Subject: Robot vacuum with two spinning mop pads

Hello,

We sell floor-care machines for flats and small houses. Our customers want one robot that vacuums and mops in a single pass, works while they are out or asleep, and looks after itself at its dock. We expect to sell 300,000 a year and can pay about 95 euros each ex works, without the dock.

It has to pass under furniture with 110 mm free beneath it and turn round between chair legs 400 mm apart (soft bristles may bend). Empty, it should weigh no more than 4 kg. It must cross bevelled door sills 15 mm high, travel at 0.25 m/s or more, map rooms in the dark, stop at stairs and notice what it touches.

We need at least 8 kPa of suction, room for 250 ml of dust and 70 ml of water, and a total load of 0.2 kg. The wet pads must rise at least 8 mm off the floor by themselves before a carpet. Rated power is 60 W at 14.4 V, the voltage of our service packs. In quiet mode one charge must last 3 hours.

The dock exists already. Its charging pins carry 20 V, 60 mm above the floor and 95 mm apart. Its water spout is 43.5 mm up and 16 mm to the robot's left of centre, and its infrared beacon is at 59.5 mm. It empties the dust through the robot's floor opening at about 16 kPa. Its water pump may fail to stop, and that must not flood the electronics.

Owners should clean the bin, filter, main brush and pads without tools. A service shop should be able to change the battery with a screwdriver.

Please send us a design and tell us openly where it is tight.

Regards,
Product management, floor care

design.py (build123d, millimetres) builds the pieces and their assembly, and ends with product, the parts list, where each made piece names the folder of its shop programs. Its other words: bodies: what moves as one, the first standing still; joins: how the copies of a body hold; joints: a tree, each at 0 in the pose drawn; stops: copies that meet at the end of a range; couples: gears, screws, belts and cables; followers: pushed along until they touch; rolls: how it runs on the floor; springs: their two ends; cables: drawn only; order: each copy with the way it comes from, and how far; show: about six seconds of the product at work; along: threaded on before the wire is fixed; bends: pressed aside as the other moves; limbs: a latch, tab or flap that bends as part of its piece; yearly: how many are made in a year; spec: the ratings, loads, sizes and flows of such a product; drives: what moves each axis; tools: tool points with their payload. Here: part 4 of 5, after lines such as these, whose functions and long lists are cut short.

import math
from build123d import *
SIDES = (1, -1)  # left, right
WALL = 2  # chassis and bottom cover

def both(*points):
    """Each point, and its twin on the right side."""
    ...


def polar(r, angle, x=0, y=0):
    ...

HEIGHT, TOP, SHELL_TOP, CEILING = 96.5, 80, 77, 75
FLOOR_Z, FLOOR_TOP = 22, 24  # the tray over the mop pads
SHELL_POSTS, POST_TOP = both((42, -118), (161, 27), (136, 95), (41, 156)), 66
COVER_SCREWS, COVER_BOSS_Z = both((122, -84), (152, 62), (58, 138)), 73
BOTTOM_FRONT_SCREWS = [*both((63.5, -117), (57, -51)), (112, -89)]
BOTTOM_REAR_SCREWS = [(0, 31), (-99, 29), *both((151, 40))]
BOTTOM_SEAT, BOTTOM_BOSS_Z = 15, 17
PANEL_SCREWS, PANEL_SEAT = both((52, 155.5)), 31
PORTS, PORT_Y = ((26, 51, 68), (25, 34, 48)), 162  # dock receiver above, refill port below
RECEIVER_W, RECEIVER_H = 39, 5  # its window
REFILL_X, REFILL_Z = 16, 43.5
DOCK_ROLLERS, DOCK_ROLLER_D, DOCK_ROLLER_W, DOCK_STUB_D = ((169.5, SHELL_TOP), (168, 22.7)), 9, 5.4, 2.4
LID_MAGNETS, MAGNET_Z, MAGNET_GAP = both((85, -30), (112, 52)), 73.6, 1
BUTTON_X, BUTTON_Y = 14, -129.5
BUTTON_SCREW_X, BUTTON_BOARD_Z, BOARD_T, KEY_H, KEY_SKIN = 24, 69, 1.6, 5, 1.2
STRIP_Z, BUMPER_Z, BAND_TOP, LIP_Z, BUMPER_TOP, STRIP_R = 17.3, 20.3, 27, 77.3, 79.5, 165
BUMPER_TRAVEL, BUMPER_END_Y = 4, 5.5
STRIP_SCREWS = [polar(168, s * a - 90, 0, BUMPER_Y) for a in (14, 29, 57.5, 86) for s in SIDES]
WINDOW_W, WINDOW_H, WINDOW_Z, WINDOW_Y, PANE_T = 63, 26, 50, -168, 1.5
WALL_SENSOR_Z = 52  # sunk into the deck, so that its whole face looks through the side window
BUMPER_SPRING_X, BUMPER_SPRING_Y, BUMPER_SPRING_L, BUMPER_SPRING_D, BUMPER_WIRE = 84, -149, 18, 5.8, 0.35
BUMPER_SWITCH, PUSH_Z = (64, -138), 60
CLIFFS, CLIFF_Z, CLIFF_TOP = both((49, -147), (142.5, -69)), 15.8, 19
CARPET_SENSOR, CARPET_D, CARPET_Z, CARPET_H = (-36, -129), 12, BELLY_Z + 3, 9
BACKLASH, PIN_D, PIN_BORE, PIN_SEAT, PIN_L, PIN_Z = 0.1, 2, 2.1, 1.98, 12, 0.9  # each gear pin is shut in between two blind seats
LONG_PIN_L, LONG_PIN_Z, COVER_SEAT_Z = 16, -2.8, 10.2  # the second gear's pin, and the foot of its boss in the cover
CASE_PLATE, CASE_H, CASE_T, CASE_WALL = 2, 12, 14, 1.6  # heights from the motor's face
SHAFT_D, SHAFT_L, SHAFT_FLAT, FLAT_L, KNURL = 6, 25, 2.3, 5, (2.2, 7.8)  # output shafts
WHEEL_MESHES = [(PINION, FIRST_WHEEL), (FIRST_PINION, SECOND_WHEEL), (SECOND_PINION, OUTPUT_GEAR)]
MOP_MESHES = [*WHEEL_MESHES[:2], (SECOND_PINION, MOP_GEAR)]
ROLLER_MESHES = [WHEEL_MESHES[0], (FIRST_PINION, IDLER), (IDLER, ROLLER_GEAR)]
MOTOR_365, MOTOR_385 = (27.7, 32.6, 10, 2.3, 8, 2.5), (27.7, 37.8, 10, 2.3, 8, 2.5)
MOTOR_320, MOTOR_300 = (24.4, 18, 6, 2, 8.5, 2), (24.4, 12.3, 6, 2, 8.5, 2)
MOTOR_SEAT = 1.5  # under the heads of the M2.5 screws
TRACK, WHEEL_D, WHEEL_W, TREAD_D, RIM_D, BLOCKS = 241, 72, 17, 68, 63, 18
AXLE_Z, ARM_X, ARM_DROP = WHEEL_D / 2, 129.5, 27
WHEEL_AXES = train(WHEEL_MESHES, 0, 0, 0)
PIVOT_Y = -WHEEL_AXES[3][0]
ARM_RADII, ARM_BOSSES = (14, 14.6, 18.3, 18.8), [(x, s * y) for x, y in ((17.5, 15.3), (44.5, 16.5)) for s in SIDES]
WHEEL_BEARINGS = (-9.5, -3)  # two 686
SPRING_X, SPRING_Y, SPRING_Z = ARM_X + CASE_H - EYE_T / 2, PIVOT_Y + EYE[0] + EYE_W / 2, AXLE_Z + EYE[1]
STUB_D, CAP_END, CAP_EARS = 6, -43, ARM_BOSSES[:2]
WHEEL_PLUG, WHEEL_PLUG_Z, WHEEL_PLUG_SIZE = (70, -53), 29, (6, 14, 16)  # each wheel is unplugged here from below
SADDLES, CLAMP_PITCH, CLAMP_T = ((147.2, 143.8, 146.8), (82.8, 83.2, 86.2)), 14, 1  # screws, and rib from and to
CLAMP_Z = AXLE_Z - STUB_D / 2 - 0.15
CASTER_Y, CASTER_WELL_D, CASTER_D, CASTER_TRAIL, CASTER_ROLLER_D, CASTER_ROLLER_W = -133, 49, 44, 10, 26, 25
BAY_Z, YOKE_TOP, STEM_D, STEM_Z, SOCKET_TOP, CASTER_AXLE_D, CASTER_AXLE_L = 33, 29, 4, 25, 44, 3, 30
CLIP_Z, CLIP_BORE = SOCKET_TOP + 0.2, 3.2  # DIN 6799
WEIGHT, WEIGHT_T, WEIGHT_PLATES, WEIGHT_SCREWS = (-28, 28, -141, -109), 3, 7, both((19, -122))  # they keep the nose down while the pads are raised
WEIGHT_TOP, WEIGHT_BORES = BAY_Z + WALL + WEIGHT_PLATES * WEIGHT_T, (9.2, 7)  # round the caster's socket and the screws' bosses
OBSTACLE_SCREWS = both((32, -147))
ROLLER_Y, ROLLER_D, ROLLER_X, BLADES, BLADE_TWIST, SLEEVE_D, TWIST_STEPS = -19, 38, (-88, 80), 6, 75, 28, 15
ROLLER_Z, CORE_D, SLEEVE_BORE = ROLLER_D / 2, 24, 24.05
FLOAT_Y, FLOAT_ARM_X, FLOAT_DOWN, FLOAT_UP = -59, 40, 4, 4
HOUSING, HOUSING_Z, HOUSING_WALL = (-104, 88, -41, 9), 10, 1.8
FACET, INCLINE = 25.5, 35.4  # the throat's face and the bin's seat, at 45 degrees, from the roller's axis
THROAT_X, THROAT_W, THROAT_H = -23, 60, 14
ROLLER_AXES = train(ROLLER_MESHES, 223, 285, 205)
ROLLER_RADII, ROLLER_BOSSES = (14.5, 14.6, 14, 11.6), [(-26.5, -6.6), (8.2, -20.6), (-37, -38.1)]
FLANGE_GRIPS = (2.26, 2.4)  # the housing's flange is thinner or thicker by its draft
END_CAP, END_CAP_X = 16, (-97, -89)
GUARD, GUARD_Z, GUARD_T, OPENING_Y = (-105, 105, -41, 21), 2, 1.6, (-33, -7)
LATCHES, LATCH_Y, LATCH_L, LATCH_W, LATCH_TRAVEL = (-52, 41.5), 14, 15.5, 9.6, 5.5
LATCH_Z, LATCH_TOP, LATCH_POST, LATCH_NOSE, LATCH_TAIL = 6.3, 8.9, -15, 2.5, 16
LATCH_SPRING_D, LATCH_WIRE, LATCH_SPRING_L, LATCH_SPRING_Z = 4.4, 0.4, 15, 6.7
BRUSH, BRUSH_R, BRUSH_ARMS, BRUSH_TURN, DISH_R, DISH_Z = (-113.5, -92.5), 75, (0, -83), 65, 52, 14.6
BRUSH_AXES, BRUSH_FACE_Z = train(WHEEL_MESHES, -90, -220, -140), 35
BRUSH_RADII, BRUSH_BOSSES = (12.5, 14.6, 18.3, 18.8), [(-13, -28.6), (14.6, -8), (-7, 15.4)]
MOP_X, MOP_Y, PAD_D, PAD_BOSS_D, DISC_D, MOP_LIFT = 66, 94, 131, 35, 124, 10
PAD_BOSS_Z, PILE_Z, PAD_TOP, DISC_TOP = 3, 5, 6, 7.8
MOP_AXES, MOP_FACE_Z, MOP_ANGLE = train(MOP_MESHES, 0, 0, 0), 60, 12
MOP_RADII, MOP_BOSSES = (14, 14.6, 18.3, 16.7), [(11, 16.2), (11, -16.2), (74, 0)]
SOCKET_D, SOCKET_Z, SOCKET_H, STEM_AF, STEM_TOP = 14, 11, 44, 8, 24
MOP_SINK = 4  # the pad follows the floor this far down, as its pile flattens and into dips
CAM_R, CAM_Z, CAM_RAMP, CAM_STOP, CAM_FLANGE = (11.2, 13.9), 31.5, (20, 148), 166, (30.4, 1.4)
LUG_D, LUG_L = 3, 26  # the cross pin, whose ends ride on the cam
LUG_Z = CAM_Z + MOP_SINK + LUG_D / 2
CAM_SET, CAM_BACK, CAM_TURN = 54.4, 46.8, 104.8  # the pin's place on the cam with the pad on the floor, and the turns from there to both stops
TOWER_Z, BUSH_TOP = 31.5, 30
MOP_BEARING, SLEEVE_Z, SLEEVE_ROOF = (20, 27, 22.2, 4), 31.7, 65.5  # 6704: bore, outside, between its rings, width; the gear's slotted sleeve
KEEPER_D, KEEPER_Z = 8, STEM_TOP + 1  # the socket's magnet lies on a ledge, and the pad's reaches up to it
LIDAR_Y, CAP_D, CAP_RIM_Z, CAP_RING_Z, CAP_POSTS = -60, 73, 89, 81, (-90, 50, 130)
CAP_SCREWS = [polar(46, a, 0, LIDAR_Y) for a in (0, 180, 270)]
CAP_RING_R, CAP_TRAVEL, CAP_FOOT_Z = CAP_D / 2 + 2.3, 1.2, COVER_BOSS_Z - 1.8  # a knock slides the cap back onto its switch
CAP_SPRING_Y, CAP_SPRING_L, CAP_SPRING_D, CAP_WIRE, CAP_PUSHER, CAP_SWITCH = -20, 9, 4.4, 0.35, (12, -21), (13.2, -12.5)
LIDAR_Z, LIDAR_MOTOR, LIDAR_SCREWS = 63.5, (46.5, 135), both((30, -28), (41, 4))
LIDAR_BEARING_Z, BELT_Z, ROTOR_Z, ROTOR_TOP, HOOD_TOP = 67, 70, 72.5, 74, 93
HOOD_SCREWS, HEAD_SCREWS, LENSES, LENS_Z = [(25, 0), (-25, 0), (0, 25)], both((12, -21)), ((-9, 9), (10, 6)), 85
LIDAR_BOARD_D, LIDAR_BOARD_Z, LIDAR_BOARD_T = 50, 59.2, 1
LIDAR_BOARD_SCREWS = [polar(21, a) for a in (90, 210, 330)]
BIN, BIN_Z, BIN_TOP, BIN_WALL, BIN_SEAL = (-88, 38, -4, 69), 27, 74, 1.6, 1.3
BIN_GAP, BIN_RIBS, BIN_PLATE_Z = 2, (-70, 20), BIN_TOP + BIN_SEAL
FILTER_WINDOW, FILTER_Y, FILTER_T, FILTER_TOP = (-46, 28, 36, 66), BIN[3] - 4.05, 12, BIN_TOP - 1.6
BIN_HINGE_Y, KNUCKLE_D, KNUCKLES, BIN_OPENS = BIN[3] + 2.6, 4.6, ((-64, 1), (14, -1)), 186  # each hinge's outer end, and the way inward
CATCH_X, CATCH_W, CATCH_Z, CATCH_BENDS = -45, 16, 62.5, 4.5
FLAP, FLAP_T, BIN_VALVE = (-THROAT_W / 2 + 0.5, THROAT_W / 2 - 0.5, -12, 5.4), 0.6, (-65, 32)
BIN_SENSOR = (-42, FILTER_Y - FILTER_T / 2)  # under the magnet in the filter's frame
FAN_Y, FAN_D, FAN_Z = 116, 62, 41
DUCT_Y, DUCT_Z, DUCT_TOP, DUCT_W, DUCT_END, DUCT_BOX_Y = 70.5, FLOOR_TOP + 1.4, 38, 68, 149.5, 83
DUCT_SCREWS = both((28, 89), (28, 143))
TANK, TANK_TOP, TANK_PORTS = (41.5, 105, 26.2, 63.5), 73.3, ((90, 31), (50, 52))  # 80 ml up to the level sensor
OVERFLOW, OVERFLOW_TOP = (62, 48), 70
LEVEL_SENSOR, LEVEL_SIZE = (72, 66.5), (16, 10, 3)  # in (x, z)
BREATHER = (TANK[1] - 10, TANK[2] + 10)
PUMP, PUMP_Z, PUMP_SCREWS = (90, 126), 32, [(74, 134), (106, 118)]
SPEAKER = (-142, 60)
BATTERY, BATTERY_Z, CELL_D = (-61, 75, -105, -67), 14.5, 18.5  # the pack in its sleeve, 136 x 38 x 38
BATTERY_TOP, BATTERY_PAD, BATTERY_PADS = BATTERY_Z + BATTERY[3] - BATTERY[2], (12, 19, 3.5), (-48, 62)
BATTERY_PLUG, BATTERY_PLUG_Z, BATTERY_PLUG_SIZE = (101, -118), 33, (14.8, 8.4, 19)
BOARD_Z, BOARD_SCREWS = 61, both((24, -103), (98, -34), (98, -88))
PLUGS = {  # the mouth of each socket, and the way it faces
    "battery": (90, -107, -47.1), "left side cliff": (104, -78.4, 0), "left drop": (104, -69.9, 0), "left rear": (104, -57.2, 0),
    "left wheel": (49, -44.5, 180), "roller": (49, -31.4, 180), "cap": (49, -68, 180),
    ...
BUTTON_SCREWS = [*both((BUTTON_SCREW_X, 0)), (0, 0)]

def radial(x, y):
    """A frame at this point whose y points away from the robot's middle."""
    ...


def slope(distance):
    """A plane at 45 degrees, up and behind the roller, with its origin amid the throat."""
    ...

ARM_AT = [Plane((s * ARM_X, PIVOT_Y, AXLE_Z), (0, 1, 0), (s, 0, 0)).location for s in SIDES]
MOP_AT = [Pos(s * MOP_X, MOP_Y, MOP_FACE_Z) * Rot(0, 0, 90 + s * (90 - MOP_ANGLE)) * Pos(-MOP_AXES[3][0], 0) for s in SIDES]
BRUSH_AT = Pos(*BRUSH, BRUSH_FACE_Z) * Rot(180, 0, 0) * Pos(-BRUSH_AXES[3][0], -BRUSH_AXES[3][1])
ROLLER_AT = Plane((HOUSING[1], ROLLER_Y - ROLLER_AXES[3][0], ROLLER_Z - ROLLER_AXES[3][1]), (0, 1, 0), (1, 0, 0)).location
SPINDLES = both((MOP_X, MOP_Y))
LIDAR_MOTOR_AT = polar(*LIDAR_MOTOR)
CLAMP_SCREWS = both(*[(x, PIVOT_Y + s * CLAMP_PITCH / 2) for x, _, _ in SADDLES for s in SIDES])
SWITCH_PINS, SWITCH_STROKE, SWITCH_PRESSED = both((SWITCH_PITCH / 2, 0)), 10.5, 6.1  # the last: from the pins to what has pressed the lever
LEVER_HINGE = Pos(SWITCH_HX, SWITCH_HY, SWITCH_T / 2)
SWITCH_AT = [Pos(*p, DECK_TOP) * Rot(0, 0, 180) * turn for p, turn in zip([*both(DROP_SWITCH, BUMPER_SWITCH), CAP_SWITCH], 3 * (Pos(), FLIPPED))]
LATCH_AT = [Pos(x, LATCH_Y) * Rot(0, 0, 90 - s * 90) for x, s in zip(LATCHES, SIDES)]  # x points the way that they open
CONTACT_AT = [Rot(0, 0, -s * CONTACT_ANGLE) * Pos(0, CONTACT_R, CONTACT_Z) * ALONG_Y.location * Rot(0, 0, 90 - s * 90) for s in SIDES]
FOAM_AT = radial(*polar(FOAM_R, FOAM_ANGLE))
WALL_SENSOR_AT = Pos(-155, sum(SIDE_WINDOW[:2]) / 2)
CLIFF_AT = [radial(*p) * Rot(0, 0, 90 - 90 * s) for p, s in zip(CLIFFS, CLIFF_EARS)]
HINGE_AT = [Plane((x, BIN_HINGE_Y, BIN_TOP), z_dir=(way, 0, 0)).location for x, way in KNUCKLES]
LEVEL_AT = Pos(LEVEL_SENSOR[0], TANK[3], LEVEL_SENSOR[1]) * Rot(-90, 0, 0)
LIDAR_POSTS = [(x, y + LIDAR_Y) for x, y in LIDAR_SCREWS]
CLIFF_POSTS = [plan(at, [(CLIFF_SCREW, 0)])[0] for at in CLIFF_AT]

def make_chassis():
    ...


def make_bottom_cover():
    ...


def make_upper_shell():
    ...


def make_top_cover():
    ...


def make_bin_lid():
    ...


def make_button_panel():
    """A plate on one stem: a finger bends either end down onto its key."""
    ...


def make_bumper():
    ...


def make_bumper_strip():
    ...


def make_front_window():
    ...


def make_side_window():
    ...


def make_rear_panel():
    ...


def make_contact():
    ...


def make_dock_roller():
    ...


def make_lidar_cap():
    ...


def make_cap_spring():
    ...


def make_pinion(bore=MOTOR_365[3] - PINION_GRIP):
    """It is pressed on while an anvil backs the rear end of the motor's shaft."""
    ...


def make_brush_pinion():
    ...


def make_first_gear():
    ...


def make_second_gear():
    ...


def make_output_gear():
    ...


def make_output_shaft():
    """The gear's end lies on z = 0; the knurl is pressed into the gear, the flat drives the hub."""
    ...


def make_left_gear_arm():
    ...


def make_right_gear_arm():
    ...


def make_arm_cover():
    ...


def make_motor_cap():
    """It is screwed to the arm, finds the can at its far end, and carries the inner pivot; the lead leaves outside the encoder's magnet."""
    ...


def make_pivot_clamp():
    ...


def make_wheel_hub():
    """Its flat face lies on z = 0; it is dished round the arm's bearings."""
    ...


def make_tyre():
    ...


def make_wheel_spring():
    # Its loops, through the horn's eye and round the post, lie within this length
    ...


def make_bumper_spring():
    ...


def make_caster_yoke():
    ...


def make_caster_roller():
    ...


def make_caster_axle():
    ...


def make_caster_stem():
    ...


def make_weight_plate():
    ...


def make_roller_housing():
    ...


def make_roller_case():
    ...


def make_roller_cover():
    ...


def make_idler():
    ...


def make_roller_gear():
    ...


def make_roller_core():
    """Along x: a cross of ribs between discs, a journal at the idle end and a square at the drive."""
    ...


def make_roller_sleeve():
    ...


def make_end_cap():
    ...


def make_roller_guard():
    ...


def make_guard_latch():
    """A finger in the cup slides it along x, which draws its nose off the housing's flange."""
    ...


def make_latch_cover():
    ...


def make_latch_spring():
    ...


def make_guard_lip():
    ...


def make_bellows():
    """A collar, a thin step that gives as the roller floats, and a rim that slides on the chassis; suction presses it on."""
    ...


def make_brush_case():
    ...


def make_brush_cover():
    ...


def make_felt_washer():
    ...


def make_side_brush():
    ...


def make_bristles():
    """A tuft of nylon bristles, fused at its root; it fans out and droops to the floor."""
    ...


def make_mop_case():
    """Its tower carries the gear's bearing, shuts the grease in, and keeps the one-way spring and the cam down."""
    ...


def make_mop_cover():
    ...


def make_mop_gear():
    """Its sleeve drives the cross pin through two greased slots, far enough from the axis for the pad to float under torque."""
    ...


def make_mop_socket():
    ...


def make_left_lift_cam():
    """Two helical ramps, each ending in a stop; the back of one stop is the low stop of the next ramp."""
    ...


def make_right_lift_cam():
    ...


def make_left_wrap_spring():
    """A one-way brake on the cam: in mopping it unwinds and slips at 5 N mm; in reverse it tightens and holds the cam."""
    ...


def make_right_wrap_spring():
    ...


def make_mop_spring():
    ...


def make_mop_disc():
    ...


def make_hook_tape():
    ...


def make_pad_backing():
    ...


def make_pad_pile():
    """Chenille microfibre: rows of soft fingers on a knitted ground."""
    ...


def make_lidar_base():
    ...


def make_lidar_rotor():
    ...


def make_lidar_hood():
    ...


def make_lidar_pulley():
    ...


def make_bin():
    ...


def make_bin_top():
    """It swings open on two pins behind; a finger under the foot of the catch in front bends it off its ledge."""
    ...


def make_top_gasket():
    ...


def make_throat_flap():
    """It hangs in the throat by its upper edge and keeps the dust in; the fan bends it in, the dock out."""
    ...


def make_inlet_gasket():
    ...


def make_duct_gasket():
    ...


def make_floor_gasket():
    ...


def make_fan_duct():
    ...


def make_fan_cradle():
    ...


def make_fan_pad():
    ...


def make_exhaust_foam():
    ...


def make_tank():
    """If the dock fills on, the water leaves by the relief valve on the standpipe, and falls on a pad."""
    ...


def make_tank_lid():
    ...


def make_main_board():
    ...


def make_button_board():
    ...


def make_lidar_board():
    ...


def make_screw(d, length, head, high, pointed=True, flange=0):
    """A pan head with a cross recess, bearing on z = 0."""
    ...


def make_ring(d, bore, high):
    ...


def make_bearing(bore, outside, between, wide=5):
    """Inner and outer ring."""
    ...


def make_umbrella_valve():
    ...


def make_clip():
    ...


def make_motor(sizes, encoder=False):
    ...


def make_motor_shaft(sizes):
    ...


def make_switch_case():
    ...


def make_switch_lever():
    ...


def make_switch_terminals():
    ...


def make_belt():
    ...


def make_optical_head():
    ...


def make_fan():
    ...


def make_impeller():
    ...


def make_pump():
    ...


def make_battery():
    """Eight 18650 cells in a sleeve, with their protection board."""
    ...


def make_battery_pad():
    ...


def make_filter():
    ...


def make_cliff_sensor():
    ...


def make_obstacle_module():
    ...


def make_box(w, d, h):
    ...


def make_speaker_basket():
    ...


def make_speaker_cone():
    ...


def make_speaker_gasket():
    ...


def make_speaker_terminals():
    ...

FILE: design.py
# The six geared drives: frame, axes, meshes, screw bosses, motor, direction of its screws, angle of the last gear
UNITS = [*[(at, WHEEL_AXES, WHEEL_MESHES, ARM_BOSSES, MOTOR_365, 90, 0) for at in ARM_AT],
         *[(at, MOP_AXES, MOP_MESHES, MOP_BOSSES, MOTOR_365, 90, s * MOP_ANGLE - 90 - s * 90) for at, s in zip(MOP_AT, SIDES)],
         (BRUSH_AT, BRUSH_AXES, WHEEL_MESHES, BRUSH_BOSSES, MOTOR_320, 90, -BRUSH_TURN),
         (ROLLER_AT, ROLLER_AXES, ROLLER_MESHES, ROLLER_BOSSES, MOTOR_385, 133, 45)]


def in_mesh(frame, axes, meshes, angle):
    """Where each gear of a train stands, turned so that its teeth lie in its mate's gaps."""
    places = [frame * Pos(*axes[3]) * Rot(0, 0, angle)]
    for k in (2, 1, 0):
        (_, driver, _), (_, driven, _) = meshes[k]
        way = math.degrees(math.atan2(axes[k][1] - axes[k + 1][1], axes[k][0] - axes[k + 1][0]))
        angle = way + 180 + 180 / driver - (angle - way) * driven / driver
        places.insert(0, frame * Pos(*axes[k]) * Rot(0, 0, angle))
    return places


GEARS = [in_mesh(frame, axes, meshes, angle) for frame, axes, meshes, _, _, _, angle in UNITS]
MOTORS = [unit[0] * Rot(0, 0, unit[5]) for unit in UNITS]
LIDAR_AT, UP = Pos(0, LIDAR_Y), Rot(180, 0, 0)
LIDAR_MOTOR_PLACE = LIDAR_AT * Pos(*LIDAR_MOTOR_AT, LIDAR_Z) * Rot(0, 0, LIDAR_MOTOR[1] + 90)
HUB_Z = TRACK / 2 - WHEEL_W / 2 - ARM_X
CASTER_AXLE = (0, CASTER_Y + CASTER_TRAIL, CASTER_ROLLER_D / 2)
SPEAKER_AT = Pos(*SPEAKER, FLOOR_TOP) * UP
ON_X, ON_Y = Rot(0, 90, 0), Rot(-90, 0, 0)

if __name__ == "__main__":
    big, small, m3 = make_screw(2.9, 9.5, 5.5, 2.4), make_screw(2.2, 6.5, 4.2, 1.8), make_screw(3, 6, 5.6, 2.4, False)
    m25, m2, pin, magnet = make_screw(2.5, 4, 5, 2.1, False), make_screw(2, 4, 4, 1.6, False), make_ring(PIN_D, 0, PIN_L), make_ring(6, 0, 2)
    wide_big, wide_small = make_screw(2.9, 9.5, 5.5, 2.4, flange=9), make_screw(2.2, 6.5, 4.2, 1.8, flange=7.5)
    pinion, first, second, output, shaft = make_pinion(), make_first_gear(), make_second_gear(), make_output_gear(), make_output_shaft()
    b686, b6704, b6800, b6803 = make_bearing(6, 13, 8.2), make_bearing(*MOP_BEARING), make_bearing(10, 19, 12.9), make_bearing(17, 26, 19.9)
    wheel_motor, mop_motor, rotor = make_motor(MOTOR_365, encoder=True), make_motor(MOTOR_365), make_motor_shaft(MOTOR_365)
    arm_cover, motor_cap, clamp, hub, tyre, wheel_spring = make_arm_cover(), make_motor_cap(), make_pivot_clamp(), make_wheel_hub(), make_tyre(), make_wheel_spring()
    mop_case, mop_cover, mop_gear, socket, plate, battery_pad = make_mop_case(), make_mop_cover(), make_mop_gear(), make_mop_socket(), make_weight_plate(), make_battery_pad()
    mop_spring, disc, backing, pile, bristles = make_mop_spring(), make_mop_disc(), make_pad_backing(), make_pad_pile(), make_bristles()
    contact, dock_roller, bumper_spring, switch, cliff = make_contact(), make_dock_roller(), make_bumper_spring(), make_switch_case(), make_cliff_sensor()
    wheels, mops, brush_at = [g[3] for g in GEARS[:2]], [Pos(*p) for p in SPINDLES], Pos(*BRUSH) * Rot(0, 0, BRUSH_TURN)
    assembly = Compound(children=[
        Pos() * make_chassis(),  # Chassis-1
        Pos() * make_bottom_cover(),  # Bottom cover-1
        Pos() * make_upper_shell(),  # Upper shell-1
        Pos() * make_top_cover(),  # Top cover-1
        Pos() * make_bin_lid(),  # Bin lid-1
        Pos() * make_button_panel(),  # Button panel-1
        LIDAR_AT * make_lidar_cap(),  # Lidar cap-1
        Pos(0, CAP_SPRING_Y, CAP_FOOT_Z + 0.9) * ON_Y * make_cap_spring(),  # Cap spring-1
        Pos() * make_bumper(),  # Bumper-1
        Pos() * make_bumper_strip(),  # Bumper strip-1
        Pos(0, WINDOW_Y + 1.8 + PANE_T, WINDOW_Z) * Rot(90, 0, 0) * make_front_window(),  # Front window-1
        Pos() * make_side_window(),  # Side window-1
        Pos() * make_rear_panel(),  # Rear panel-1
        *[at * contact for at in CONTACT_AT],  # Charging contact

        *[Pos(0, y, z) * ON_X * dock_roller for y, z in DOCK_ROLLERS],  # Dock roller
        *[Pos(*p, MAGNET_Z + dz) * magnet for dz in (MAGNET_GAP, -2) for p in LID_MAGNETS],  # Lid magnet
        *[Pos(s * BUMPER_SPRING_X, BUMPER_SPRING_Y, PUSH_Z) * ON_Y * bumper_spring for s in SIDES],  # Bumper spring
        *[Pos(*p, BOTTOM_SEAT) * UP * big for p in BOTTOM_FRONT_SCREWS + BOTTOM_REAR_SCREWS],  # Bottom screw
        *[Pos(*p, POST_TOP - 2) * UP * big for p in SHELL_POSTS],  # Shell screw
        *[Pos(*p, COVER_BOSS_Z - WALL) * UP * small for p in COVER_SCREWS],  # Cover screw
        *[Pos(*p, CAP_FOOT_Z - 0.1) * UP * wide_small for p in CAP_SCREWS],  # Cap screw
        *[Pos(*p, STRIP_Z + 1.8) * UP * small for p in STRIP_SCREWS],  # Strip screw
        *[Pos(*p, PANEL_SEAT + 2) * big for p in PANEL_SCREWS],  # Panel screw

        *[at * wheel_motor for at in MOTORS[:2]],  # Wheel motor
        *[at * mop_motor for at in MOTORS[2:4]],  # Mop motor
        MOTORS[4] * make_motor(MOTOR_320),  # Brush motor-1
        MOTORS[5] * make_motor(MOTOR_385),  # Roller motor-1
        *[at * rotor for at in MOTORS[:2]],  # Wheel motor shaft
        *[at * rotor for at in MOTORS[2:4]],  # Mop motor shaft
        MOTORS[4] * make_motor_shaft(MOTOR_320),  # Brush motor shaft-1
        MOTORS[5] * rotor,  # Roller motor shaft-1
        *[MOTORS[k] * Pos(s * MOTOR_365[4], 0, MOTOR_SEAT) * m25 for k in (0, 1, 2, 3, 5) for s in SIDES],  # Motor screw
        *[at * Pos(s * MOTOR_300[4], 0, CASE_PLATE) * m2 for at in (MOTORS[4], LIDAR_MOTOR_PLACE) for s in SIDES],  # Small motor screw
        *[GEARS[k][0] * pinion for k in (0, 1, 2, 3, 5)],  # Pinion
        GEARS[4][0] * make_brush_pinion(),  # Brush pinion-1
        *[g[1] * first for g in GEARS],  # First gear
        *[g[2] * second for g in GEARS[:5]],  # Second gear
        *[at * Pos(0, 0, PIN_Z) * pin for at in [g[1] for g in GEARS] + [GEARS[5][2]]],  # Gear pin
        *[g[2] * Pos(0, 0, LONG_PIN_Z) * make_ring(PIN_D, 0, LONG_PIN_L) for g in GEARS[:5]],  # Second gear pin
        *[GEARS[k][3] * output for k in (0, 1, 4)],  # Output gear
        *[at * shaft for at in [w * Pos(0, 0, sum(KNURL)) * UP for w in wheels] + [GEARS[4][3]]],  # Output shaft
        *[unit[0] * Pos(*p, CASE_T - 1) * small for unit in UNITS for p in unit[3] if p != ROLLER_BOSSES[2]],  # Case screw
        *[unit[0] * Pos(*p, -depth) * UP * small for unit, depths in zip(UNITS[2:], [(2, 2, 2)] * 3 + [FLANGE_GRIPS]) for p, depth in zip(unit[3], depths)],  # Drive screw
        ROLLER_AT * Pos(*ROLLER_BOSSES[2], CASE_T - 1) * make_screw(2.2, 16, 4.2, 1.8),  # Through screw-1

        ARM_AT[0] * make_left_gear_arm(),  # Left gear arm-1
        ARM_AT[1] * make_right_gear_arm(),  # Right gear arm-1
        *[at * arm_cover for at in ARM_AT],  # Arm cover
        *[at * motor_cap for at in ARM_AT],  # Motor cap
        *[at * Pos(*p, -2) * UP * small for at in ARM_AT for p in CAP_EARS],  # Motor cap screw
        *[Pos(*p, WHEEL_PLUG_Z) * make_box(*WHEEL_PLUG_SIZE) for p in both(WHEEL_PLUG)],  # Wheel connector
        *[w * Pos(0, 0, z) * b686[0] for w in wheels for z in WHEEL_BEARINGS],  # Wheel bearing inner ring
        *[w * Pos(0, 0, z) * b686[1] for w in wheels for z in WHEEL_BEARINGS],  # Wheel bearing outer ring
        *[w * Pos(0, 0, HUB_Z) * hub for w in wheels],  # Wheel hub
        *[w * Pos(0, 0, HUB_Z) * tyre for w in wheels],  # Tyre
        *[at * UP * m3 for at in [w * Pos(0, 0, HUB_Z + 1.2) for w in wheels] + [brush_at * Pos(0, 0, BRUSH_FACE_Z - SHAFT_L - 1.4)]],  # Hub screw
        *[Pos(*p, CLAMP_Z - CLAMP_T) * clamp for p in both(*[(x, PIVOT_Y) for x, _, _ in SADDLES])],  # Pivot clamp
        *[Pos(*p, CLAMP_Z - CLAMP_T) * UP * small for p in CLAMP_SCREWS],  # Clamp screw
        *[Pos(s * SPRING_X, SPRING_Y, SPRING_Z) * ON_Y * wheel_spring for s in SIDES],  # Wheel spring

        Pos(0, CASTER_Y) * make_caster_yoke(),  # Caster yoke-1
        Pos(*CASTER_AXLE) * ON_X * make_caster_roller(),  # Caster roller-1
        Pos(*CASTER_AXLE) * ON_X * Pos(0, 0, -CASTER_AXLE_L / 2) * make_caster_axle(),  # Caster axle-1
        Pos(0, CASTER_Y, STEM_Z) * make_caster_stem(),  # Caster stem-1
        Pos(0, CASTER_Y, BAY_Z - 0.8) * make_ring(9, 4.3, 0.8),  # Caster washer-1
        Pos(0, CASTER_Y, CLIP_Z + 0.02) * make_clip(),  # Caster clip-1
        *[Pos(0, 0, BAY_Z + WALL + k * WEIGHT_T) * plate for k in range(WEIGHT_PLATES)],  # Counterweight plate
        *[Pos(*p, WEIGHT_TOP) * wide_big for p in WEIGHT_SCREWS],  # Weight screw

        Pos() * make_roller_housing(),  # Roller housing-1
        ROLLER_AT * make_roller_case(),  # Roller gear case-1
        ROLLER_AT * make_roller_cover(),  # Roller gear cover-1
        GEARS[5][2] * make_idler(),  # Idler gear-1
        GEARS[5][3] * make_roller_gear(),  # Roller gear-1
        GEARS[5][3] * Pos(0, 0, CASE_T - 8.5) * make_ring(PIN_D, 0, 10),  # Roller gear pin-1
        GEARS[5][3] * Pos(0, 0, -5) * b6800[0],  # Gear bearing inner ring-1
        GEARS[5][3] * Pos(0, 0, -5) * b6800[1],  # Gear bearing outer ring-1
        Pos(0, ROLLER_Y, ROLLER_Z) * make_roller_core(),  # Roller core-1
        Pos(ROLLER_X[0], ROLLER_Y, ROLLER_Z) * ON_X * make_roller_sleeve(),  # Roller sleeve-1
        Pos(END_CAP_X[0], ROLLER_Y, ROLLER_Z) * ON_X * make_end_cap(),  # Roller end cap-1
        Pos(END_CAP_X[1] - 4, ROLLER_Y, ROLLER_Z) * ON_X * make_ring(7, 4, 4),  # Roller bush-1
        Pos() * make_roller_guard(),  # Roller guard-1
        Pos() * make_guard_lip(),  # Guard lip-1
        *[at * make_guard_latch() for at in LATCH_AT],  # Guard latch
        *[at * Pos(LATCH_TAIL, 0, LATCH_SPRING_Z) * ON_X * make_latch_spring() for at in LATCH_AT],  # Latch spring
        *[at * Pos(0, 0, HOUSING_Z - 1) * make_latch_cover() for at in LATCH_AT],  # Latch cover
        slope(FACET).location * make_bellows(),  # Throat bellows-1

        BRUSH_AT * make_brush_case(),  # Brush gear case-1
        BRUSH_AT * make_brush_cover(),  # Brush gear cover-1
        brush_at * Pos(0, 0, BRUSH_FACE_Z - SHAFT_L + FLAT_L) * make_felt_washer(),  # Felt washer-1
        brush_at * make_side_brush(),  # Side brush-1
        *[brush_at * Rot(0, 0, a) * bristles for a in BRUSH_ARMS],  # Bristle tuft

        *[at * mop_case for at in MOP_AT],  # Mop gear case
        *[at * mop_cover for at in MOP_AT],  # Mop gear cover
        *[g[3] * mop_gear for g in GEARS[2:4]],  # Mop gear
        *[g[3] * Pos(0, 0, -MOP_BEARING[3]) * b6704[0] for g in GEARS[2:4]],  # Mop bearing inner ring
        *[g[3] * Pos(0, 0, -MOP_BEARING[3]) * b6704[1] for g in GEARS[2:4]],  # Mop bearing outer ring
        *[at * socket for at in mops],  # Mop socket
        *[at * Pos(-LUG_L / 2, 0, LUG_Z) * ON_X * make_ring(LUG_D, 0, LUG_L) for at in mops],  # Cross pin
        *[at * Pos(0, 0, KEEPER_Z) * make_ring(KEEPER_D, 0, 3) for at in mops],  # Socket magnet
        mops[0] * Rot(0, 0, -CAM_SET) * make_left_lift_cam(),  # Left lift cam-1
        mops[1] * Rot(0, 0, CAM_SET) * make_right_lift_cam(),  # Right lift cam-1
        mops[0] * Pos(0, 0, FLOOR_TOP + CAM_FLANGE[1]) * make_left_wrap_spring(),  # Left wrap spring-1
        mops[1] * Pos(0, 0, FLOOR_TOP + CAM_FLANGE[1]) * make_right_wrap_spring(),  # Right wrap spring-1
        *[at * Pos(0, 0, SOCKET_H) * mop_spring for at in mops],  # Mop spring
        *[at * Pos(0, 0, FLOOR_Z + 3) * make_ring(18, SOCKET_D, BUSH_TOP - FLOOR_Z - 3) for at in mops],  # Mop bush
        *[at * Pos(0, 0, FLOOR_Z) * make_ring(19, SOCKET_D - 0.5, 3) for at in mops],  # Mop seal
        *[at * disc for at in mops],  # Mop disc
        *[at * Pos(0, 0, KEEPER_Z - 3) * make_ring(5, 0, 3) for at in mops],  # Disc magnet
        *[at * Pos(0, 0, PAD_TOP) * make_hook_tape() for at in mops],  # Hook tape
        *[at * Pos(0, 0, PILE_Z) * backing for at in mops],  # Pad backing
        *[at * pile for at in mops],  # Pad pile

        LIDAR_AT * make_lidar_base(),  # Lidar base-1
        LIDAR_AT * make_lidar_rotor(),  # Lidar rotor-1
        LIDAR_AT * make_lidar_hood(),  # Lidar hood-1
        LIDAR_AT * make_optical_head(),  # Lidar optical head-1
        LIDAR_AT * Pos(0, 0, LIDAR_BEARING_Z) * b6803[0],  # Lidar bearing inner ring-1
        LIDAR_AT * Pos(0, 0, LIDAR_BEARING_Z) * b6803[1],  # Lidar bearing outer ring-1
        LIDAR_AT * Pos(0, 0, LIDAR_Z + WALL) * make_ring(36, 32, 5),  # Sending coil-1
        LIDAR_AT * Pos(0, 0, ROTOR_Z - 4) * make_ring(41, 37.4, 4),  # Receiving coil-1
        LIDAR_MOTOR_PLACE * make_motor(MOTOR_300),  # Lidar motor-1
        LIDAR_MOTOR_PLACE * make_motor_shaft(MOTOR_300),  # Lidar motor shaft-1
        LIDAR_AT * Pos(*LIDAR_MOTOR_AT) * make_lidar_pulley(),  # Lidar pulley-1
        LIDAR_AT * Pos(0, 0, BELT_Z) * make_belt(),  # Lidar belt-1
        LIDAR_AT * Pos(0, 0, LIDAR_BOARD_Z) * make_lidar_board(),  # Lidar board-1
        *[LIDAR_AT * Pos(*p, ROTOR_Z) * UP * small for p in HEAD_SCREWS + HOOD_SCREWS],  # Rotor screw
        *[LIDAR_AT * Pos(*p, LIDAR_BOARD_Z) * UP * small for p in LIDAR_BOARD_SCREWS],  # Lidar board screw
        *[Pos(*p, LIDAR_Z + WALL) * small for p in LIDAR_POSTS],  # Lidar screw

        Pos() * make_bin(),  # Dust bin-1
        Pos() * make_bin_top(),  # Bin top-1
        *[at * pin for at in HINGE_AT],  # Hinge pin
        Pos(0, 0, BIN_PLATE_Z - 2) * make_top_gasket(),  # Top gasket-1
        Pos(*BIN_VALVE, BIN_PLATE_Z - 2) * make_umbrella_valve(),  # Bin air valve-1
        slope(INCLINE + BIN_GAP + BIN_WALL).location * make_throat_flap(),  # Throat flap-1
        Pos(*BIN_SENSOR, BIN_Z + BIN_WALL + 0.1) * make_ring(5, 0, 3),  # Filter magnet-1
        Pos(*BIN_SENSOR, FLOOR_TOP) * make_box(10, 7, 2.4),  # Bin sensor-1
        Pos(0, FILTER_Y) * make_filter(),  # Filter-1
        Pos(0, FILTER_Y + 3) * Rot(90, 0, 0) * make_duct_gasket(),  # Filter gasket-1
        slope(INCLINE).location * make_inlet_gasket(),  # Inlet gasket-1
        Pos(0, DUCT_Y + 0.35) * Rot(90, 0, 0) * make_duct_gasket(),  # Duct gasket-1
        Pos(0, 0, FLOOR_TOP) * make_floor_gasket(),  # Floor gasket-1
        Pos() * make_fan_duct(),  # Fan duct-1
        Pos(0, FAN_Y) * make_fan_cradle(),  # Fan cradle-1
        Pos(0, FAN_Y) * make_fan(),  # Suction fan-1
        Pos(0, FAN_Y) * make_impeller(),  # Fan impeller-1
        Pos(0, FAN_Y, CEILING - 3) * make_fan_pad(),  # Fan pad-1
        FOAM_AT * Pos(0, 5, (CEILING + FLOOR_TOP) / 2) * Rot(90, 0, 0) * make_exhaust_foam(),  # Exhaust foam-1
        *[Pos(*p, DUCT_TOP) * big for p in DUCT_SCREWS],  # Duct screw
        Pos() * make_tank(),  # Water tank-1
        Pos() * make_tank_lid(),  # Tank lid-1
        Pos(*BREATHER, TANK_TOP - 0.3) * make_ring(7, 0, 0.3),  # Tank vent-1
        Pos(REFILL_X, PORT_Y, REFILL_Z) * ON_Y * make_ring(5, 1.4, 3),  # Refill valve-1
        Pos(*OVERFLOW, OVERFLOW_TOP - 3) * make_ring(5, 1.4, 3),  # Relief valve-1
        LEVEL_AT * make_box(*LEVEL_SIZE),  # Level sensor-1
        Pos(*PUMP) * make_pump(),  # Water pump-1
        *[Pos(*p, PUMP_Z + 2) * big for p in PUMP_SCREWS],  # Pump screw

        Pos() * make_battery(),  # Battery-1
        *[Pos(x, sum(BATTERY[2:]) / 2, z) * battery_pad for z in (BATTERY_Z - BATTERY_PAD[2], BATTERY_TOP) for x in BATTERY_PADS],  # Battery pad
        radial(*BATTERY_PLUG) * Pos(0, 0, BATTERY_PLUG_Z) * make_box(*BATTERY_PLUG_SIZE),  # Battery connector-1
        Pos(0, 0, BOARD_Z) * make_main_board(),  # Main board-1
        Pos(0, BUTTON_Y, BUTTON_BOARD_Z) * make_button_board(),  # Button board-1
        *[Pos(*p, BOARD_Z + BOARD_T) * small for p in BOARD_SCREWS],  # Board screw
        *[Pos(x, y + BUTTON_Y, BUTTON_BOARD_Z) * UP * small for x, y in BUTTON_SCREWS],  # Button screw
        *[at * switch for at in SWITCH_AT],  # Microswitch
        *[at * make_switch_terminals() for at in SWITCH_AT],  # Switch terminals
        *[at * make_switch_lever() for at in SWITCH_AT],  # Switch lever
        *[at * cliff for at in CLIFF_AT],  # Cliff sensor
        *[Pos(*p, CLIFF_TOP) * UP * small for p in CLIFF_POSTS],  # Cliff screw
        Pos(*CARPET_SENSOR, CARPET_Z) * make_ring(CARPET_D, 0, CARPET_H),  # Carpet sensor-1
        Pos() * make_obstacle_module(),  # Obstacle module-1
        *[Pos(*p, BAY_Z + WALL + 2) * big for p in OBSTACLE_SCREWS],  # Obstacle screw
        WALL_SENSOR_AT * Pos(0, 0, WALL_SENSOR_Z) * make_box(7.8, 17.8, 8),  # Wall sensor-1
        Pos(0, PORT_Y - 1.6, sum(PORTS[0][1:]) / 2) * Rot(90, 0, 0) * make_box(RECEIVER_W + 4, RECEIVER_H + 4, 5),  # Dock receiver-1
        SPEAKER_AT * make_speaker_basket(),  # Speaker basket-1
        SPEAKER_AT * make_speaker_cone(),  # Speaker cone-1
        SPEAKER_AT * make_speaker_gasket(),  # Speaker gasket-1
        SPEAKER_AT * make_speaker_terminals(),  # Speaker terminals-1
    ])


WHITE, GREY, BLACK, NATURAL = "#f2f2f0 plastic", "#9a9c9e plastic", "black plastic", "#ece8dc plastic"
POM, NYLON, GLASS_NYLON = "acetal (POM)", "PA6", "PA6-GF30"
SPEAKER_NAME, SWITCH_NAME = "small loudspeaker 28 x 5, 8 ohm, 0.5 W", "subminiature microswitch with lever, 13 x 6, 3 A, PCB"
FAN_NAME = "brushless fan motor 14.4 V 40 W with impeller, scroll and driver, 10000 Pa"
X, Y, Z = (1, 0, 0), (0, 1, 0), (0, 0, 1)
ABOVE, BELOW, FRONT, REAR, LEFT, RIGHT = Z, (0, 0, -1), (0, -1, 0), Y, X, (-1, 0, 0)
GUARD_LATCHES = [(1, "right latch", LEFT), (2, "left latch", RIGHT)]  # copy, name, the way it opens
HANDS = [(1, "left", LEFT, RIGHT), (2, "right", RIGHT, LEFT)]  # copy, name, outward, inward


def made(material, finish, *names, **words):
    return {name: {"folder": name.lower().replace(" ", "_"), "material": material, "finish": finish, **words} for name in names}


def bought(what, *names, **words):
    return {name: {"bought": what, **words} for name in names}


def motor(name, what, sizes, grams):
    threads = [{"male": False, "d": sizes[5], "pitch": 0.45 if sizes[5] > 2 else 0.4, "from": [s * sizes[4], 0, 0], "to": [s * sizes[4], 0, -3]} for s in SIDES]
    return {**bought(what, name, material="steel", finish="zinc steel", grams=grams, threads=threads), **bought(what, name + " shaft", material="steel", finish="steel", grams=0.3)}


def flanged(what, name, d, length, grams):
    return bought(what, name, material="steel", finish="zinc steel", grams=grams, threads=[{"male": True, "d": d, "pitch": -round(0.45 * d, 2), "from": [0, 0, 0], "to": [0, 0, -length]}])


def copies(name, first, last=None):
    return [f"{name}-{k}" for k in range(first, (last or first) + 1)]


def each(k, *names):
    return [f"{name}-{k}" for name in names]


def put(names, way=None, travel=40, **words):
    return {"put": [names] if isinstance(names, str) else names, **({"from": way, "travel": travel} if way else {}), **words}


def group(name, *steps):
    return {"group": name, "steps": list(steps)}


def hinge(name, on, at, axis, **words):
    return {"name": name, "type": "hinge", "on": on, "moves": name, "at": at, "axis": axis, **words}


def slide(name, on, at, axis, travel, **words):
    return {"name": name, "type": "slide", "on": on, "moves": name, "at": at, "axis": axis, "range": [0, travel], **words}


PINIONS = [*copies("Pinion", 1, 4), "Brush pinion-1", "Pinion-5"]
SECOND_PINS = [*copies("Second gear pin", 1, 5), "Gear pin-7"]
# The geared drives in the order of UNITS: joint, the body that carries the case, motor, its screws, last two gears, case, cover, cover screws, axis
DRIVES = [*[(f"{hand} wheel", f"{hand} arm", f"Wheel motor-{k}", copies("Motor screw", 2 * k - 1, 2 * k), f"Second gear-{k}", f"Output gear-{k}",
             f"{hand.title()} gear arm-1", f"Arm cover-{k}", copies("Case screw", 4 * k - 3, 4 * k), X) for k, hand, _, _ in HANDS],
          *[(f"{hand} mop", "frame", f"Mop motor-{k}", copies("Motor screw", 2 * k + 3, 2 * k + 4), f"Second gear-{k + 2}", f"Mop gear-{k}",
             f"Mop gear case-{k}", f"Mop gear cover-{k}", copies("Case screw", 3 * k + 6, 3 * k + 8), Z) for k, hand, _, _ in HANDS],
          ("side brush", "frame", "Brush motor-1", copies("Small motor screw", 1, 2), "Second gear-5", "Output gear-3", "Brush gear case-1", "Brush gear cover-1", copies("Case screw", 15, 17), Z),
          ("roller", "roller float", "Roller motor-1", copies("Motor screw", 9, 10), "Idler gear-1", "Roller gear-1", "Roller gear case-1", "Roller gear cover-1", copies("Case screw", 18, 19), X)]
bodies, joints, couples, joins, gearbox = {"frame": ["Chassis-1"]}, [], [], [], []
for k, ((name, on, can, motor_screws, second_gear, last_gear, case, cover, cover_screws, axis), places, unit) in enumerate(zip(DRIVES, GEARS, UNITS), 1):
    stages = [f"{name} rotor", f"{name} first gear", f"{name} second gear", name]
    gears, pins, motor_shaft = [PINIONS[k - 1], f"First gear-{k}", second_gear, last_gear], [f"Gear pin-{k}", SECOND_PINS[k - 1]], can.replace("-", " shaft-")
    bodies.setdefault(on, []).extend([case, cover, can, *pins, *motor_screws, *cover_screws])
    bodies.update({stage: [gear] for stage, gear in zip(stages, gears)})
    bodies[stages[0]].append(motor_shaft)
    joints += [hinge(stage, on, tuple((place * Pos(0, 0, 5)).position), axis) for stage, place in zip(stages[::-1], places[::-1])]
    couples += [{"follows": stages[j], "drive": stages[j + 1], "ratio": -unit[2][j][1][1] / unit[2][j][0][1], "between": gears[j:j + 2]} for j in (2, 1, 0)]
    joins += [[gears[0], motor_shaft, "press"], *[[p, case, "press"] for p in pins]]
    opening = [round(v) for v in (unit[0] * Pos(0, 0, 1)).position - unit[0].position]
    gearbox.append(([put(case), put([can, motor_shaft], [-v for v in opening], 15), put(motor_screws, opening, 20), put(gears[0], opening, 20), put(pins, opening, 20)],
                    [put(gears[1], opening, 20), put(gears[2], opening, 20), put(cover, opening, 20), put(cover_screws, opening, 20)]))

wheel_modules, mop_modules = [], []

for k, hand, outward, inward in HANDS:
    s, arm, cam, wrap = outward[0], f"{hand.title()} gear arm-1", f"{hand.title()} lift cam-1", f"{hand.title()} wrap spring-1"
    cap_screws = copies("Motor cap screw", 2 * k - 1, 2 * k)
    inner, outer = copies("Wheel bearing inner ring", 2 * k - 1, 2 * k), copies("Wheel bearing outer ring", 2 * k - 1, 2 * k)
    bodies[f"{hand} arm"] += [f"Motor cap-{k}", *cap_screws, *outer]
    bodies[f"{hand} wheel"] += each(k, "Output shaft", "Wheel hub", "Tyre", "Hub screw") + inner
    bodies[f"{hand} mop"] += each(k, "Mop bearing inner ring", "Mop spring")
    bodies[f"{hand} lift cam"] = [cam]
    bodies[f"{hand} mop lift"] = each(k, "Mop socket", "Cross pin", "Socket magnet", "Mop disc", "Disc magnet", "Hook tape", "Pad backing", "Pad pile")
    joints.insert(0, hinge(f"{hand} arm", "frame", (s * ARM_X, PIVOT_Y, AXLE_Z), RIGHT, range=[0, ARM_DROP], lifted=True))
    joints += [hinge(f"{hand} lift cam", f"{hand} mop", (s * MOP_X, MOP_Y, CAM_Z), (0, 0, -s), range=[-CAM_BACK, CAM_TURN], lifted=True, holds_by=[wrap, cam]),
               slide(f"{hand} mop lift", f"{hand} mop", (s * MOP_X, MOP_Y, CAM_Z), Z, MOP_LIFT, range=[-MOP_SINK, MOP_LIFT], lifted=True)]
    joins += [each(k, "Output gear", "Output shaft") + ["press"], [f"Wheel connector-{k}", "Chassis-1", "glue"], each(k, "Tyre", "Wheel hub") + ["overmould"],
              *[[ring_name, arm, "press"] for ring_name in outer], *[[ring_name, f"Output shaft-{k}", "press"] for ring_name in inner],
              each(k, "Mop bearing outer ring", "Mop gear case") + ["press"], each(k, "Mop bearing inner ring", "Mop gear") + ["press"],
              each(k, "Cross pin", "Mop socket") + ["press"], each(k, "Socket magnet", "Mop socket") + ["press"], [f"Hinge pin-{k}", "Dust bin-1", "press"],
              each(k, "Disc magnet", "Mop disc") + ["glue"], each(k, "Disc magnet", "Socket magnet") + ["magnet"], each(k, "Hook tape", "Mop disc") + ["glue"],
              each(k, "Pad pile", "Pad backing") + ["sew"], each(k, "Pad backing", "Mop disc") + ["snap"],
              [f"Latch cover-{k}", "Roller guard-1", "glue"], [f"Mop bush-{k}", "Chassis-1", "press"], [f"Mop seal-{k}", "Chassis-1", "press"],
              [f"Charging contact-{k}", "Rear panel-1", "glue"], [f"Bristle tuft-{k}", "Side brush-1", "overmould"]]
    wheel_modules += [group(f"{hand} output", put(f"Output shaft-{k}"), put(f"Output gear-{k}", outward, 15)),
                      group(f"{hand} tyred wheel", put(f"Wheel hub-{k}"), put(f"Tyre-{k}", in_place="poured")),
                      group(f"{hand} wheel module", *gearbox[k - 1][0], put([inner[1], outer[1]], outward, 20), put(f"@{hand} output", outward, 35), put([inner[0], outer[0]], inward, 20),
                            *gearbox[k - 1][1], put(f"Motor cap-{k}", inward, 50), put(cap_screws, inward, 55), put(f"@{hand} tyred wheel", inward, 25), put(f"Hub screw-{k}", inward, 15)),
                      put(f"@{hand} wheel module", BELOW, 80)]
    mop_modules += [put(f"Mop bush-{k}", BELOW, 15), put(f"Mop seal-{k}", BELOW, 15), group(f"{hand} cam", put(cam), put(wrap, ABOVE, 30)), put(f"@{hand} cam", ABOVE, 60),
                    group(f"{hand} spindle", put(f"Mop socket-{k}"), put(f"Socket magnet-{k}", ABOVE, 25), put(f"Cross pin-{k}", LEFT, 25)), put(f"@{hand} spindle", ABOVE, 70), put(f"Mop spring-{k}", ABOVE, 50),
                    group(f"{hand} mop drive", *gearbox[k + 1][0], put(each(k, "Mop bearing inner ring", "Mop bearing outer ring"), BELOW), put(f"Mop gear-{k}", ABOVE, 50), *gearbox[k + 1][1]),
                    put(f"@{hand} mop drive", ABOVE, 60), put(copies("Drive screw", 3 * k - 2, 3 * k), BELOW, 55)]

bodies["side brush"] += ["Output shaft-3", "Side brush-1", "Hub screw-3", "Felt washer-1", *copies("Bristle tuft", 1, 2)]
bodies["roller float"] += [*each(1, "Roller housing", "Roller gear pin", "Roller end cap", "Roller bush", "Roller guard", "Guard lip", "Throat bellows", "Gear bearing outer ring", "Through screw"),
                           *copies("Drive screw", 10, 11), *copies("Latch cover", 1, 2), *copies("Latch spring", 1, 2)]
bodies["roller"] += ["Gear bearing inner ring-1", "Roller core-1", "Roller sleeve-1"]
bodies.update({
    "caster": each(1, "Caster yoke", "Caster axle", "Caster stem", "Caster washer", "Caster clip"),
    "caster roller": ["Caster roller-1"],
    "lidar": each(1, "Lidar rotor", "Lidar hood", "Lidar optical head", "Lidar bearing outer ring", "Receiving coil") + copies("Rotor screw", 1, 5),
    "lidar pulley": each(1, "Lidar pulley", "Lidar motor shaft"),
    "fan": ["Fan impeller-1"],
    "bumper": each(1, "Bumper", "Bumper strip", "Front window", "Side window") + copies("Strip screw", 1, 8),
    "lid": ["Bin lid-1", *copies("Lid magnet", 1, 4)],
    "bin": each(1, "Dust bin", "Filter", "Filter gasket", "Filter magnet", "Throat flap") + copies("Hinge pin", 1, 2),
    "bin top": each(1, "Bin top", "Top gasket", "Bin air valve"),
    "lidar cap": ["Lidar cap-1"],
    **{name: [f"Guard latch-{k}"] for k, name, _ in GUARD_LATCHES},
    "upper dock roller": ["Dock roller-1"],
    "lower dock roller": ["Dock roller-2"],
})
joints = [hinge("roller float", "frame", (0, FLOAT_Y, ROLLER_Z), X, range=[-FLOAT_DOWN, FLOAT_UP], lifted=True, holds_by="load"), *joints,
          hinge("caster", "frame", (0, CASTER_Y, BAY_Z), Z), hinge("caster roller", "caster", CASTER_AXLE, X),
          hinge("lidar", "frame", (0, LIDAR_Y, BELT_Z), Z), hinge("lidar pulley", "frame", tuple(LIDAR_MOTOR_PLACE.position), Z), hinge("fan", "frame", (0, FAN_Y, FAN_Z + 22), Z),
          slide("bumper", "frame", (0, -170, WINDOW_Z), Y, BUMPER_TRAVEL),  # a slanted knock also shifts it sideways in its windows, and presses one switch first
          slide("lid", "frame", (0, 20, TOP), Z, 90, loose=True),  # four pairs of magnets hold it down with about 9 N
          slide("bin", "frame", (THROAT_X, 30, BIN_TOP), Z, 60, comes_out=True, holds_by="hand", after={"lid": 90}),
          hinge("bin top", "bin", (0, BIN_HINGE_Y, BIN_TOP), RIGHT, range=[0, BIN_OPENS], holds_by="hand", after={"lid": 90, "bin": 60, "bin catch": CATCH_BENDS}),
          slide("lidar cap", "frame", (0, LIDAR_Y, COVER_BOSS_Z), Y, CAP_TRAVEL),
          *[slide(name, "roller float", (x, LATCH_Y, LATCH_Z), way, LATCH_TRAVEL) for x, (_, name, way) in zip(LATCHES, GUARD_LATCHES)],
          *[hinge(f"{level} dock roller", "frame", (0, y, z), X) for level, (y, z) in zip(("upper", "lower"), DOCK_ROLLERS)]]
joins += [[f"{a}-1", f"{b}-1", how] for a, b, how in [
    ("Front window", "Bumper", "glue"), ("Side window", "Bumper", "glue"), ("Dock receiver", "Rear panel", "glue"),
    ("Caster stem", "Caster yoke", "press"), ("Caster axle", "Caster yoke", "snap"), ("Caster clip", "Caster stem", "snap"),
    ("Roller gear pin", "Roller gear cover", "press"), ("Roller sleeve", "Roller core", "glue"), ("Roller bush", "Roller end cap", "press"),
    ("Guard lip", "Roller guard", "glue"), ("Throat bellows", "Roller housing", "glue"),
    ("Lidar bearing inner ring", "Lidar base", "press"), ("Lidar bearing outer ring", "Lidar rotor", "press"), ("Lidar pulley", "Lidar motor shaft", "press"),
    ("Sending coil", "Lidar base", "glue"), ("Receiving coil", "Lidar rotor", "glue"), ("Top gasket", "Bin top", "glue"), ("Inlet gasket", "Chassis", "glue"),
    ("Duct gasket", "Fan duct", "glue"), ("Fan cradle", "Fan duct", "press"), ("Suction fan", "Fan cradle", "press"), ("Fan pad", "Suction fan", "glue"),
    ("Tank lid", "Water tank", "weld"), ("Carpet sensor", "Chassis", "press"), ("Wall sensor", "Chassis", "glue"), ("Speaker gasket", "Chassis", "glue"),
    ("Filter gasket", "Filter", "glue"), ("Floor gasket", "Chassis", "glue"), ("Tank vent", "Tank lid", "weld"), ("Refill valve", "Rear panel", "glue"), ("Battery connector", "Chassis", "glue"),
    ("Bin air valve", "Bin top", "press"), ("Throat flap", "Dust bin", "glue"), ("Filter magnet", "Filter", "glue"), ("Bin sensor", "Chassis", "glue"),
    ("Relief valve", "Water tank", "press"), ("Level sensor", "Water tank", "press"), ("Gear bearing outer ring", "Roller gear case", "press"), ("Gear bearing inner ring", "Roller gear", "press")]]
joins += [["Output gear-3", "Output shaft-3", "press"], *[[name, "Battery-1", "glue"] for name in copies("Battery pad", 1, 4)],
          *[[f"Lid magnet-{k}", "Bin lid-1" if k < 5 else "Upper shell-1", "glue"] for k in range(1, 9)], *[[name, "Chassis-1", "glue"] for name in copies("Microswitch", 1, 5)]]
followers = [{"joint": f"{hand} mop lift", "between": [f"Cross pin-{k}", f"{hand.title()} lift cam-1"], "toward": -1} for k, hand, _, _ in HANDS]
SWITCHES = [*[(f"{hand} drop switch", f"{hand.title()} gear arm-1") for _, hand, _, _ in HANDS], *[(f"{hand} bumper switch", "Bumper-1") for _, hand, _, _ in HANDS], ("cap switch", "Lidar cap-1")]
for k, ((name, worked_by), at) in enumerate(zip(SWITCHES, SWITCH_AT), 1):
    bodies[name] = [f"Switch lever-{k}"]
    joints.append(hinge(name, "frame", tuple((at * LEVER_HINGE).position), BELOW if k % 2 else ABOVE, range=[0, SWITCH_STROKE]))
    followers.append({"joint": name, "between": [f"Switch lever-{k}", worked_by], "toward": -1})

order = [
    put("Chassis-1"),
    *wheel_modules,
    put(copies("Pivot clamp", 1, 4), BELOW), put(copies("Clamp screw", 1, 8), BELOW), put(copies("Wheel connector", 1, 2), BELOW),
    *[put(each(k, "Microswitch", "Switch terminals", "Switch lever"), ABOVE, 20) for k in range(1, 6)], put(copies("Wheel spring", 1, 2), ABOVE, 20),
    group("caster wheel", put("Caster roller-1"), put("Caster axle-1", LEFT)),
    group("caster unit", put("Caster yoke-1"), put("Caster stem-1", ABOVE, 20), put("@caster wheel", BELOW), put("Caster washer-1", ABOVE, 20)),
    put("@caster unit", BELOW, 50), put("Caster clip-1", RIGHT, 10),
    *[put(name, ABOVE, 30) for name in copies("Counterweight plate", 1, WEIGHT_PLATES)], put(copies("Weight screw", 1, 2), ABOVE, 20),
    group("brush output", put("Output shaft-3"), put("Output gear-3", ABOVE, 15)),
    group("brush drive", *gearbox[4][0], put("@brush output", BELOW, 20), *gearbox[4][1]),
    put("@brush drive", BELOW, 60), put(copies("Drive screw", 7, 9), ABOVE, 50),
    group("roller cover", put("Roller gear cover-1"), put("Roller gear pin-1", RIGHT, 10)),
    group("roller drive", *gearbox[5][0], put(each(1, "Gear bearing inner ring", "Gear bearing outer ring"), RIGHT, 15), put("Roller gear-1", LEFT, 25), *gearbox[5][1][:2], put("@roller cover", LEFT, 20), gearbox[5][1][3]),
    group("roller module", put("Roller housing-1"), put("@roller drive", LEFT, 60),
          put(copies("Drive screw", 10, 11), RIGHT, 200), put("Through screw-1", LEFT, 25), put("Throat bellows-1", (0, 1, 1), 15)),
    put("@roller module", BELOW, 80),
    put("Dock roller-2", ABOVE, 20),
    group("rear panel", put("Rear panel-1"), put(copies("Charging contact", 1, 2), REAR, 20), put("Dock receiver-1", FRONT, 15), put("Refill valve-1", REAR, 20)),
    put("@rear panel", REAR, 30), put(copies("Panel screw", 1, 2), ABOVE, 50),
    put("Water pump-1", ABOVE, 60), put(copies("Pump screw", 1, 2), ABOVE, 55),
    group("vented lid", put("Tank lid-1"), put("Tank vent-1", BELOW, 10)),
    group("tank", put("Water tank-1"), put("Relief valve-1", ABOVE, 15), put("@vented lid", ABOVE, 10), put("Level sensor-1", REAR, 10)), put("@tank", ABOVE, 60),
    *mop_modules,
    put("Floor gasket-1", ABOVE, 50),
    group("duct", put("Fan duct-1"), put("Duct gasket-1", FRONT, 10), put("Fan cradle-1", ABOVE, 20)), put("@duct", ABOVE, 60), put(copies("Duct screw", 1, 4), ABOVE, 50),
    put(each(1, "Suction fan", "Fan impeller"), ABOVE, 50), put("Fan pad-1", ABOVE, 10), put("Exhaust foam-1", ABOVE, 60), put(each(1, "Speaker basket", "Speaker cone", "Speaker gasket", "Speaker terminals"), ABOVE, 60), put("Inlet gasket-1", ABOVE, 50),
    put("Obstacle module-1", ABOVE), put(copies("Obstacle screw", 1, 2), ABOVE, 50), put("Wall sensor-1", ABOVE, 20),
    put(copies("Cliff sensor", 1, 4), BELOW, 15), put(copies("Cliff screw", 1, 4), BELOW, 15), put("Carpet sensor-1", BELOW, 15), put("Bin sensor-1", ABOVE, 50),
    put("Battery connector-1", BELOW, 50), put("Main board-1", ABOVE, 20), put(copies("Board screw", 1, 6), ABOVE, 20),
    group("turret", put("Lidar rotor-1"), put("Receiving coil-1", BELOW, 10), put("Lidar optical head-1", ABOVE, 10), put("Lidar hood-1", ABOVE, 25), put(copies("Rotor screw", 1, 5), BELOW, 15)),
    group("lidar unit", put("Lidar base-1"), put(each(1, "Lidar motor", "Lidar motor shaft"), BELOW, 15), put(copies("Small motor screw", 3, 4), ABOVE, 15), put("Lidar pulley-1", ABOVE, 10),
          put("Sending coil-1", ABOVE, 10), put(each(1, "Lidar bearing inner ring", "Lidar bearing outer ring"), ABOVE, 10), put("@turret", ABOVE, 15), put("Lidar belt-1", in_place="wound"),  # stretched over both pulleys
          put("Lidar board-1", BELOW, 20), put(copies("Lidar board screw", 1, 3), BELOW, 20)),
    put("@lidar unit", ABOVE), put(copies("Lidar screw", 1, 4), ABOVE),
    put(copies("Bumper spring", 1, 2), ABOVE, 20),
    group("sprung cap", put("Lidar cap-1"), put("Cap spring-1", REAR, 10)),
    group("shell", put("Upper shell-1"), put(copies("Lid magnet", 5, 8), ABOVE, 10), put("Dock roller-1", ABOVE, 10), put("Top cover-1", ABOVE, 15), put(copies("Cover screw", 1, 6), BELOW, 65),
          put("@sprung cap", BELOW, 90), put(copies("Cap screw", 1, 3), BELOW, 65), put("Button panel-1", ABOVE, 15), put("Button board-1", BELOW, 60), put(copies("Button screw", 1, 3), BELOW, 65)),
    put("@shell", ABOVE, 90), put(copies("Shell screw", 1, 8), BELOW, 75),
    group("glazed bumper", put("Bumper-1"), put("Front window-1", REAR, 20), put("Side window-1", LEFT, 20)),
    put("@glazed bumper", FRONT, 190), put("Bumper strip-1", BELOW, 30), put(copies("Strip screw", 1, 8), BELOW, 30),
    group("padded battery", put("Battery-1"), put(copies("Battery pad", 1, 2), BELOW, 10), put(copies("Battery pad", 3, 4), ABOVE, 10)), put("@padded battery", BELOW, 60),
    put("Bottom cover-1", BELOW), put(copies("Bottom screw", 1, 9), BELOW, 30),
    group("end cap", put("Roller end cap-1"), put("Roller bush-1", LEFT, 10)),
    group("main brush", put("Roller core-1"), put("Roller sleeve-1", RIGHT, 185), put("@end cap", RIGHT, 15)),
    put("@main brush", path=[(-4.3, 0, 0), (0, 0, -45)]),
    *[group(name, put(f"Guard latch-{k}"), put(f"Latch spring-{k}", way, 10)) for k, name, way in GUARD_LATCHES],
    # The guard's front hooks go into their windows first; it then swings up, and its latches ride over the flange on their ramps
    group("guard", put("Roller guard-1"), put("Guard lip-1", ABOVE, 20), *[put(f"@{name}", ABOVE, 20) for _, name, _ in GUARD_LATCHES], put(copies("Latch cover", 1, 2), ABOVE, 20)),
    put("@guard", turn={"at": (0, GUARD[2], HOUSING_Z), "axis": X, "angle": -10}, path=[(0, 1.2, 0), (0, 0, -25)],
        aside={f"Guard latch-{k}": tuple(Vector(way) * (LATCH_TRAVEL - 1)) for k, _, way in GUARD_LATCHES}),
    put("Felt washer-1", BELOW, 25), group("brush", put(copies("Bristle tuft", 1, 2)), put("Side brush-1", in_place="poured")), put("@brush", BELOW, 20), put("Hub screw-3", BELOW, 20),
    *[step for k, hand, _, _ in HANDS for step in (
        group(f"{hand} cloth", put(f"Pad backing-{k}"), put(f"Pad pile-{k}", BELOW, 10)),
        group(f"{hand} pad", put(f"Mop disc-{k}"), put(f"Disc magnet-{k}", ABOVE, 10), put(f"Hook tape-{k}", BELOW, 10), put(f"@{hand} cloth", BELOW, 10)), put(f"@{hand} pad", BELOW, 30))],
    group("sealed filter", put("Filter-1"), put("Filter magnet-1", BELOW, 10), put("Filter gasket-1", REAR, 10)),
    group("sealed top", put("Bin top-1"), put("Top gasket-1", BELOW, 25), put("Bin air valve-1", BELOW, 25)),
    group("dust box", put("Dust bin-1"), put("Throat flap-1", ABOVE, 45), put("@sealed filter", ABOVE, 55), put("@sealed top", ABOVE, 25), put("Hinge pin-1", RIGHT, 15), put("Hinge pin-2", LEFT, 15)),
    put("@dust box", ABOVE, 75),
    group("top lid", put("Bin lid-1"), put(copies("Lid magnet", 1, 4), BELOW, 10)), put("@top lid", ABOVE, 25),
]

SILICONE = "#e8e8e4 rubber"


def socket(name, aside=0):
    x, y, facing = PLUGS[name]
    return (*polar(aside, facing + 90, x, y), BOARD_Z + BOARD_T + 2.4), (*polar(1, facing), 0)


def lead(d, start, via, end, on=(), finish="black rubber"):
    """A cable or tube on the frame, from and to (point, way); on lists its last points, on a body that moves."""
    points = [start[0], *via, end[0]]
    ways = [start[1], *[tuple((Vector(b) - Vector(a)).normalized()) for a, b in zip(points, points[2:])], end[1]]
    return {"d": d, "finish": finish, "through": [("frame", p, w) for p, w in zip(points, ways)] + list(on)}
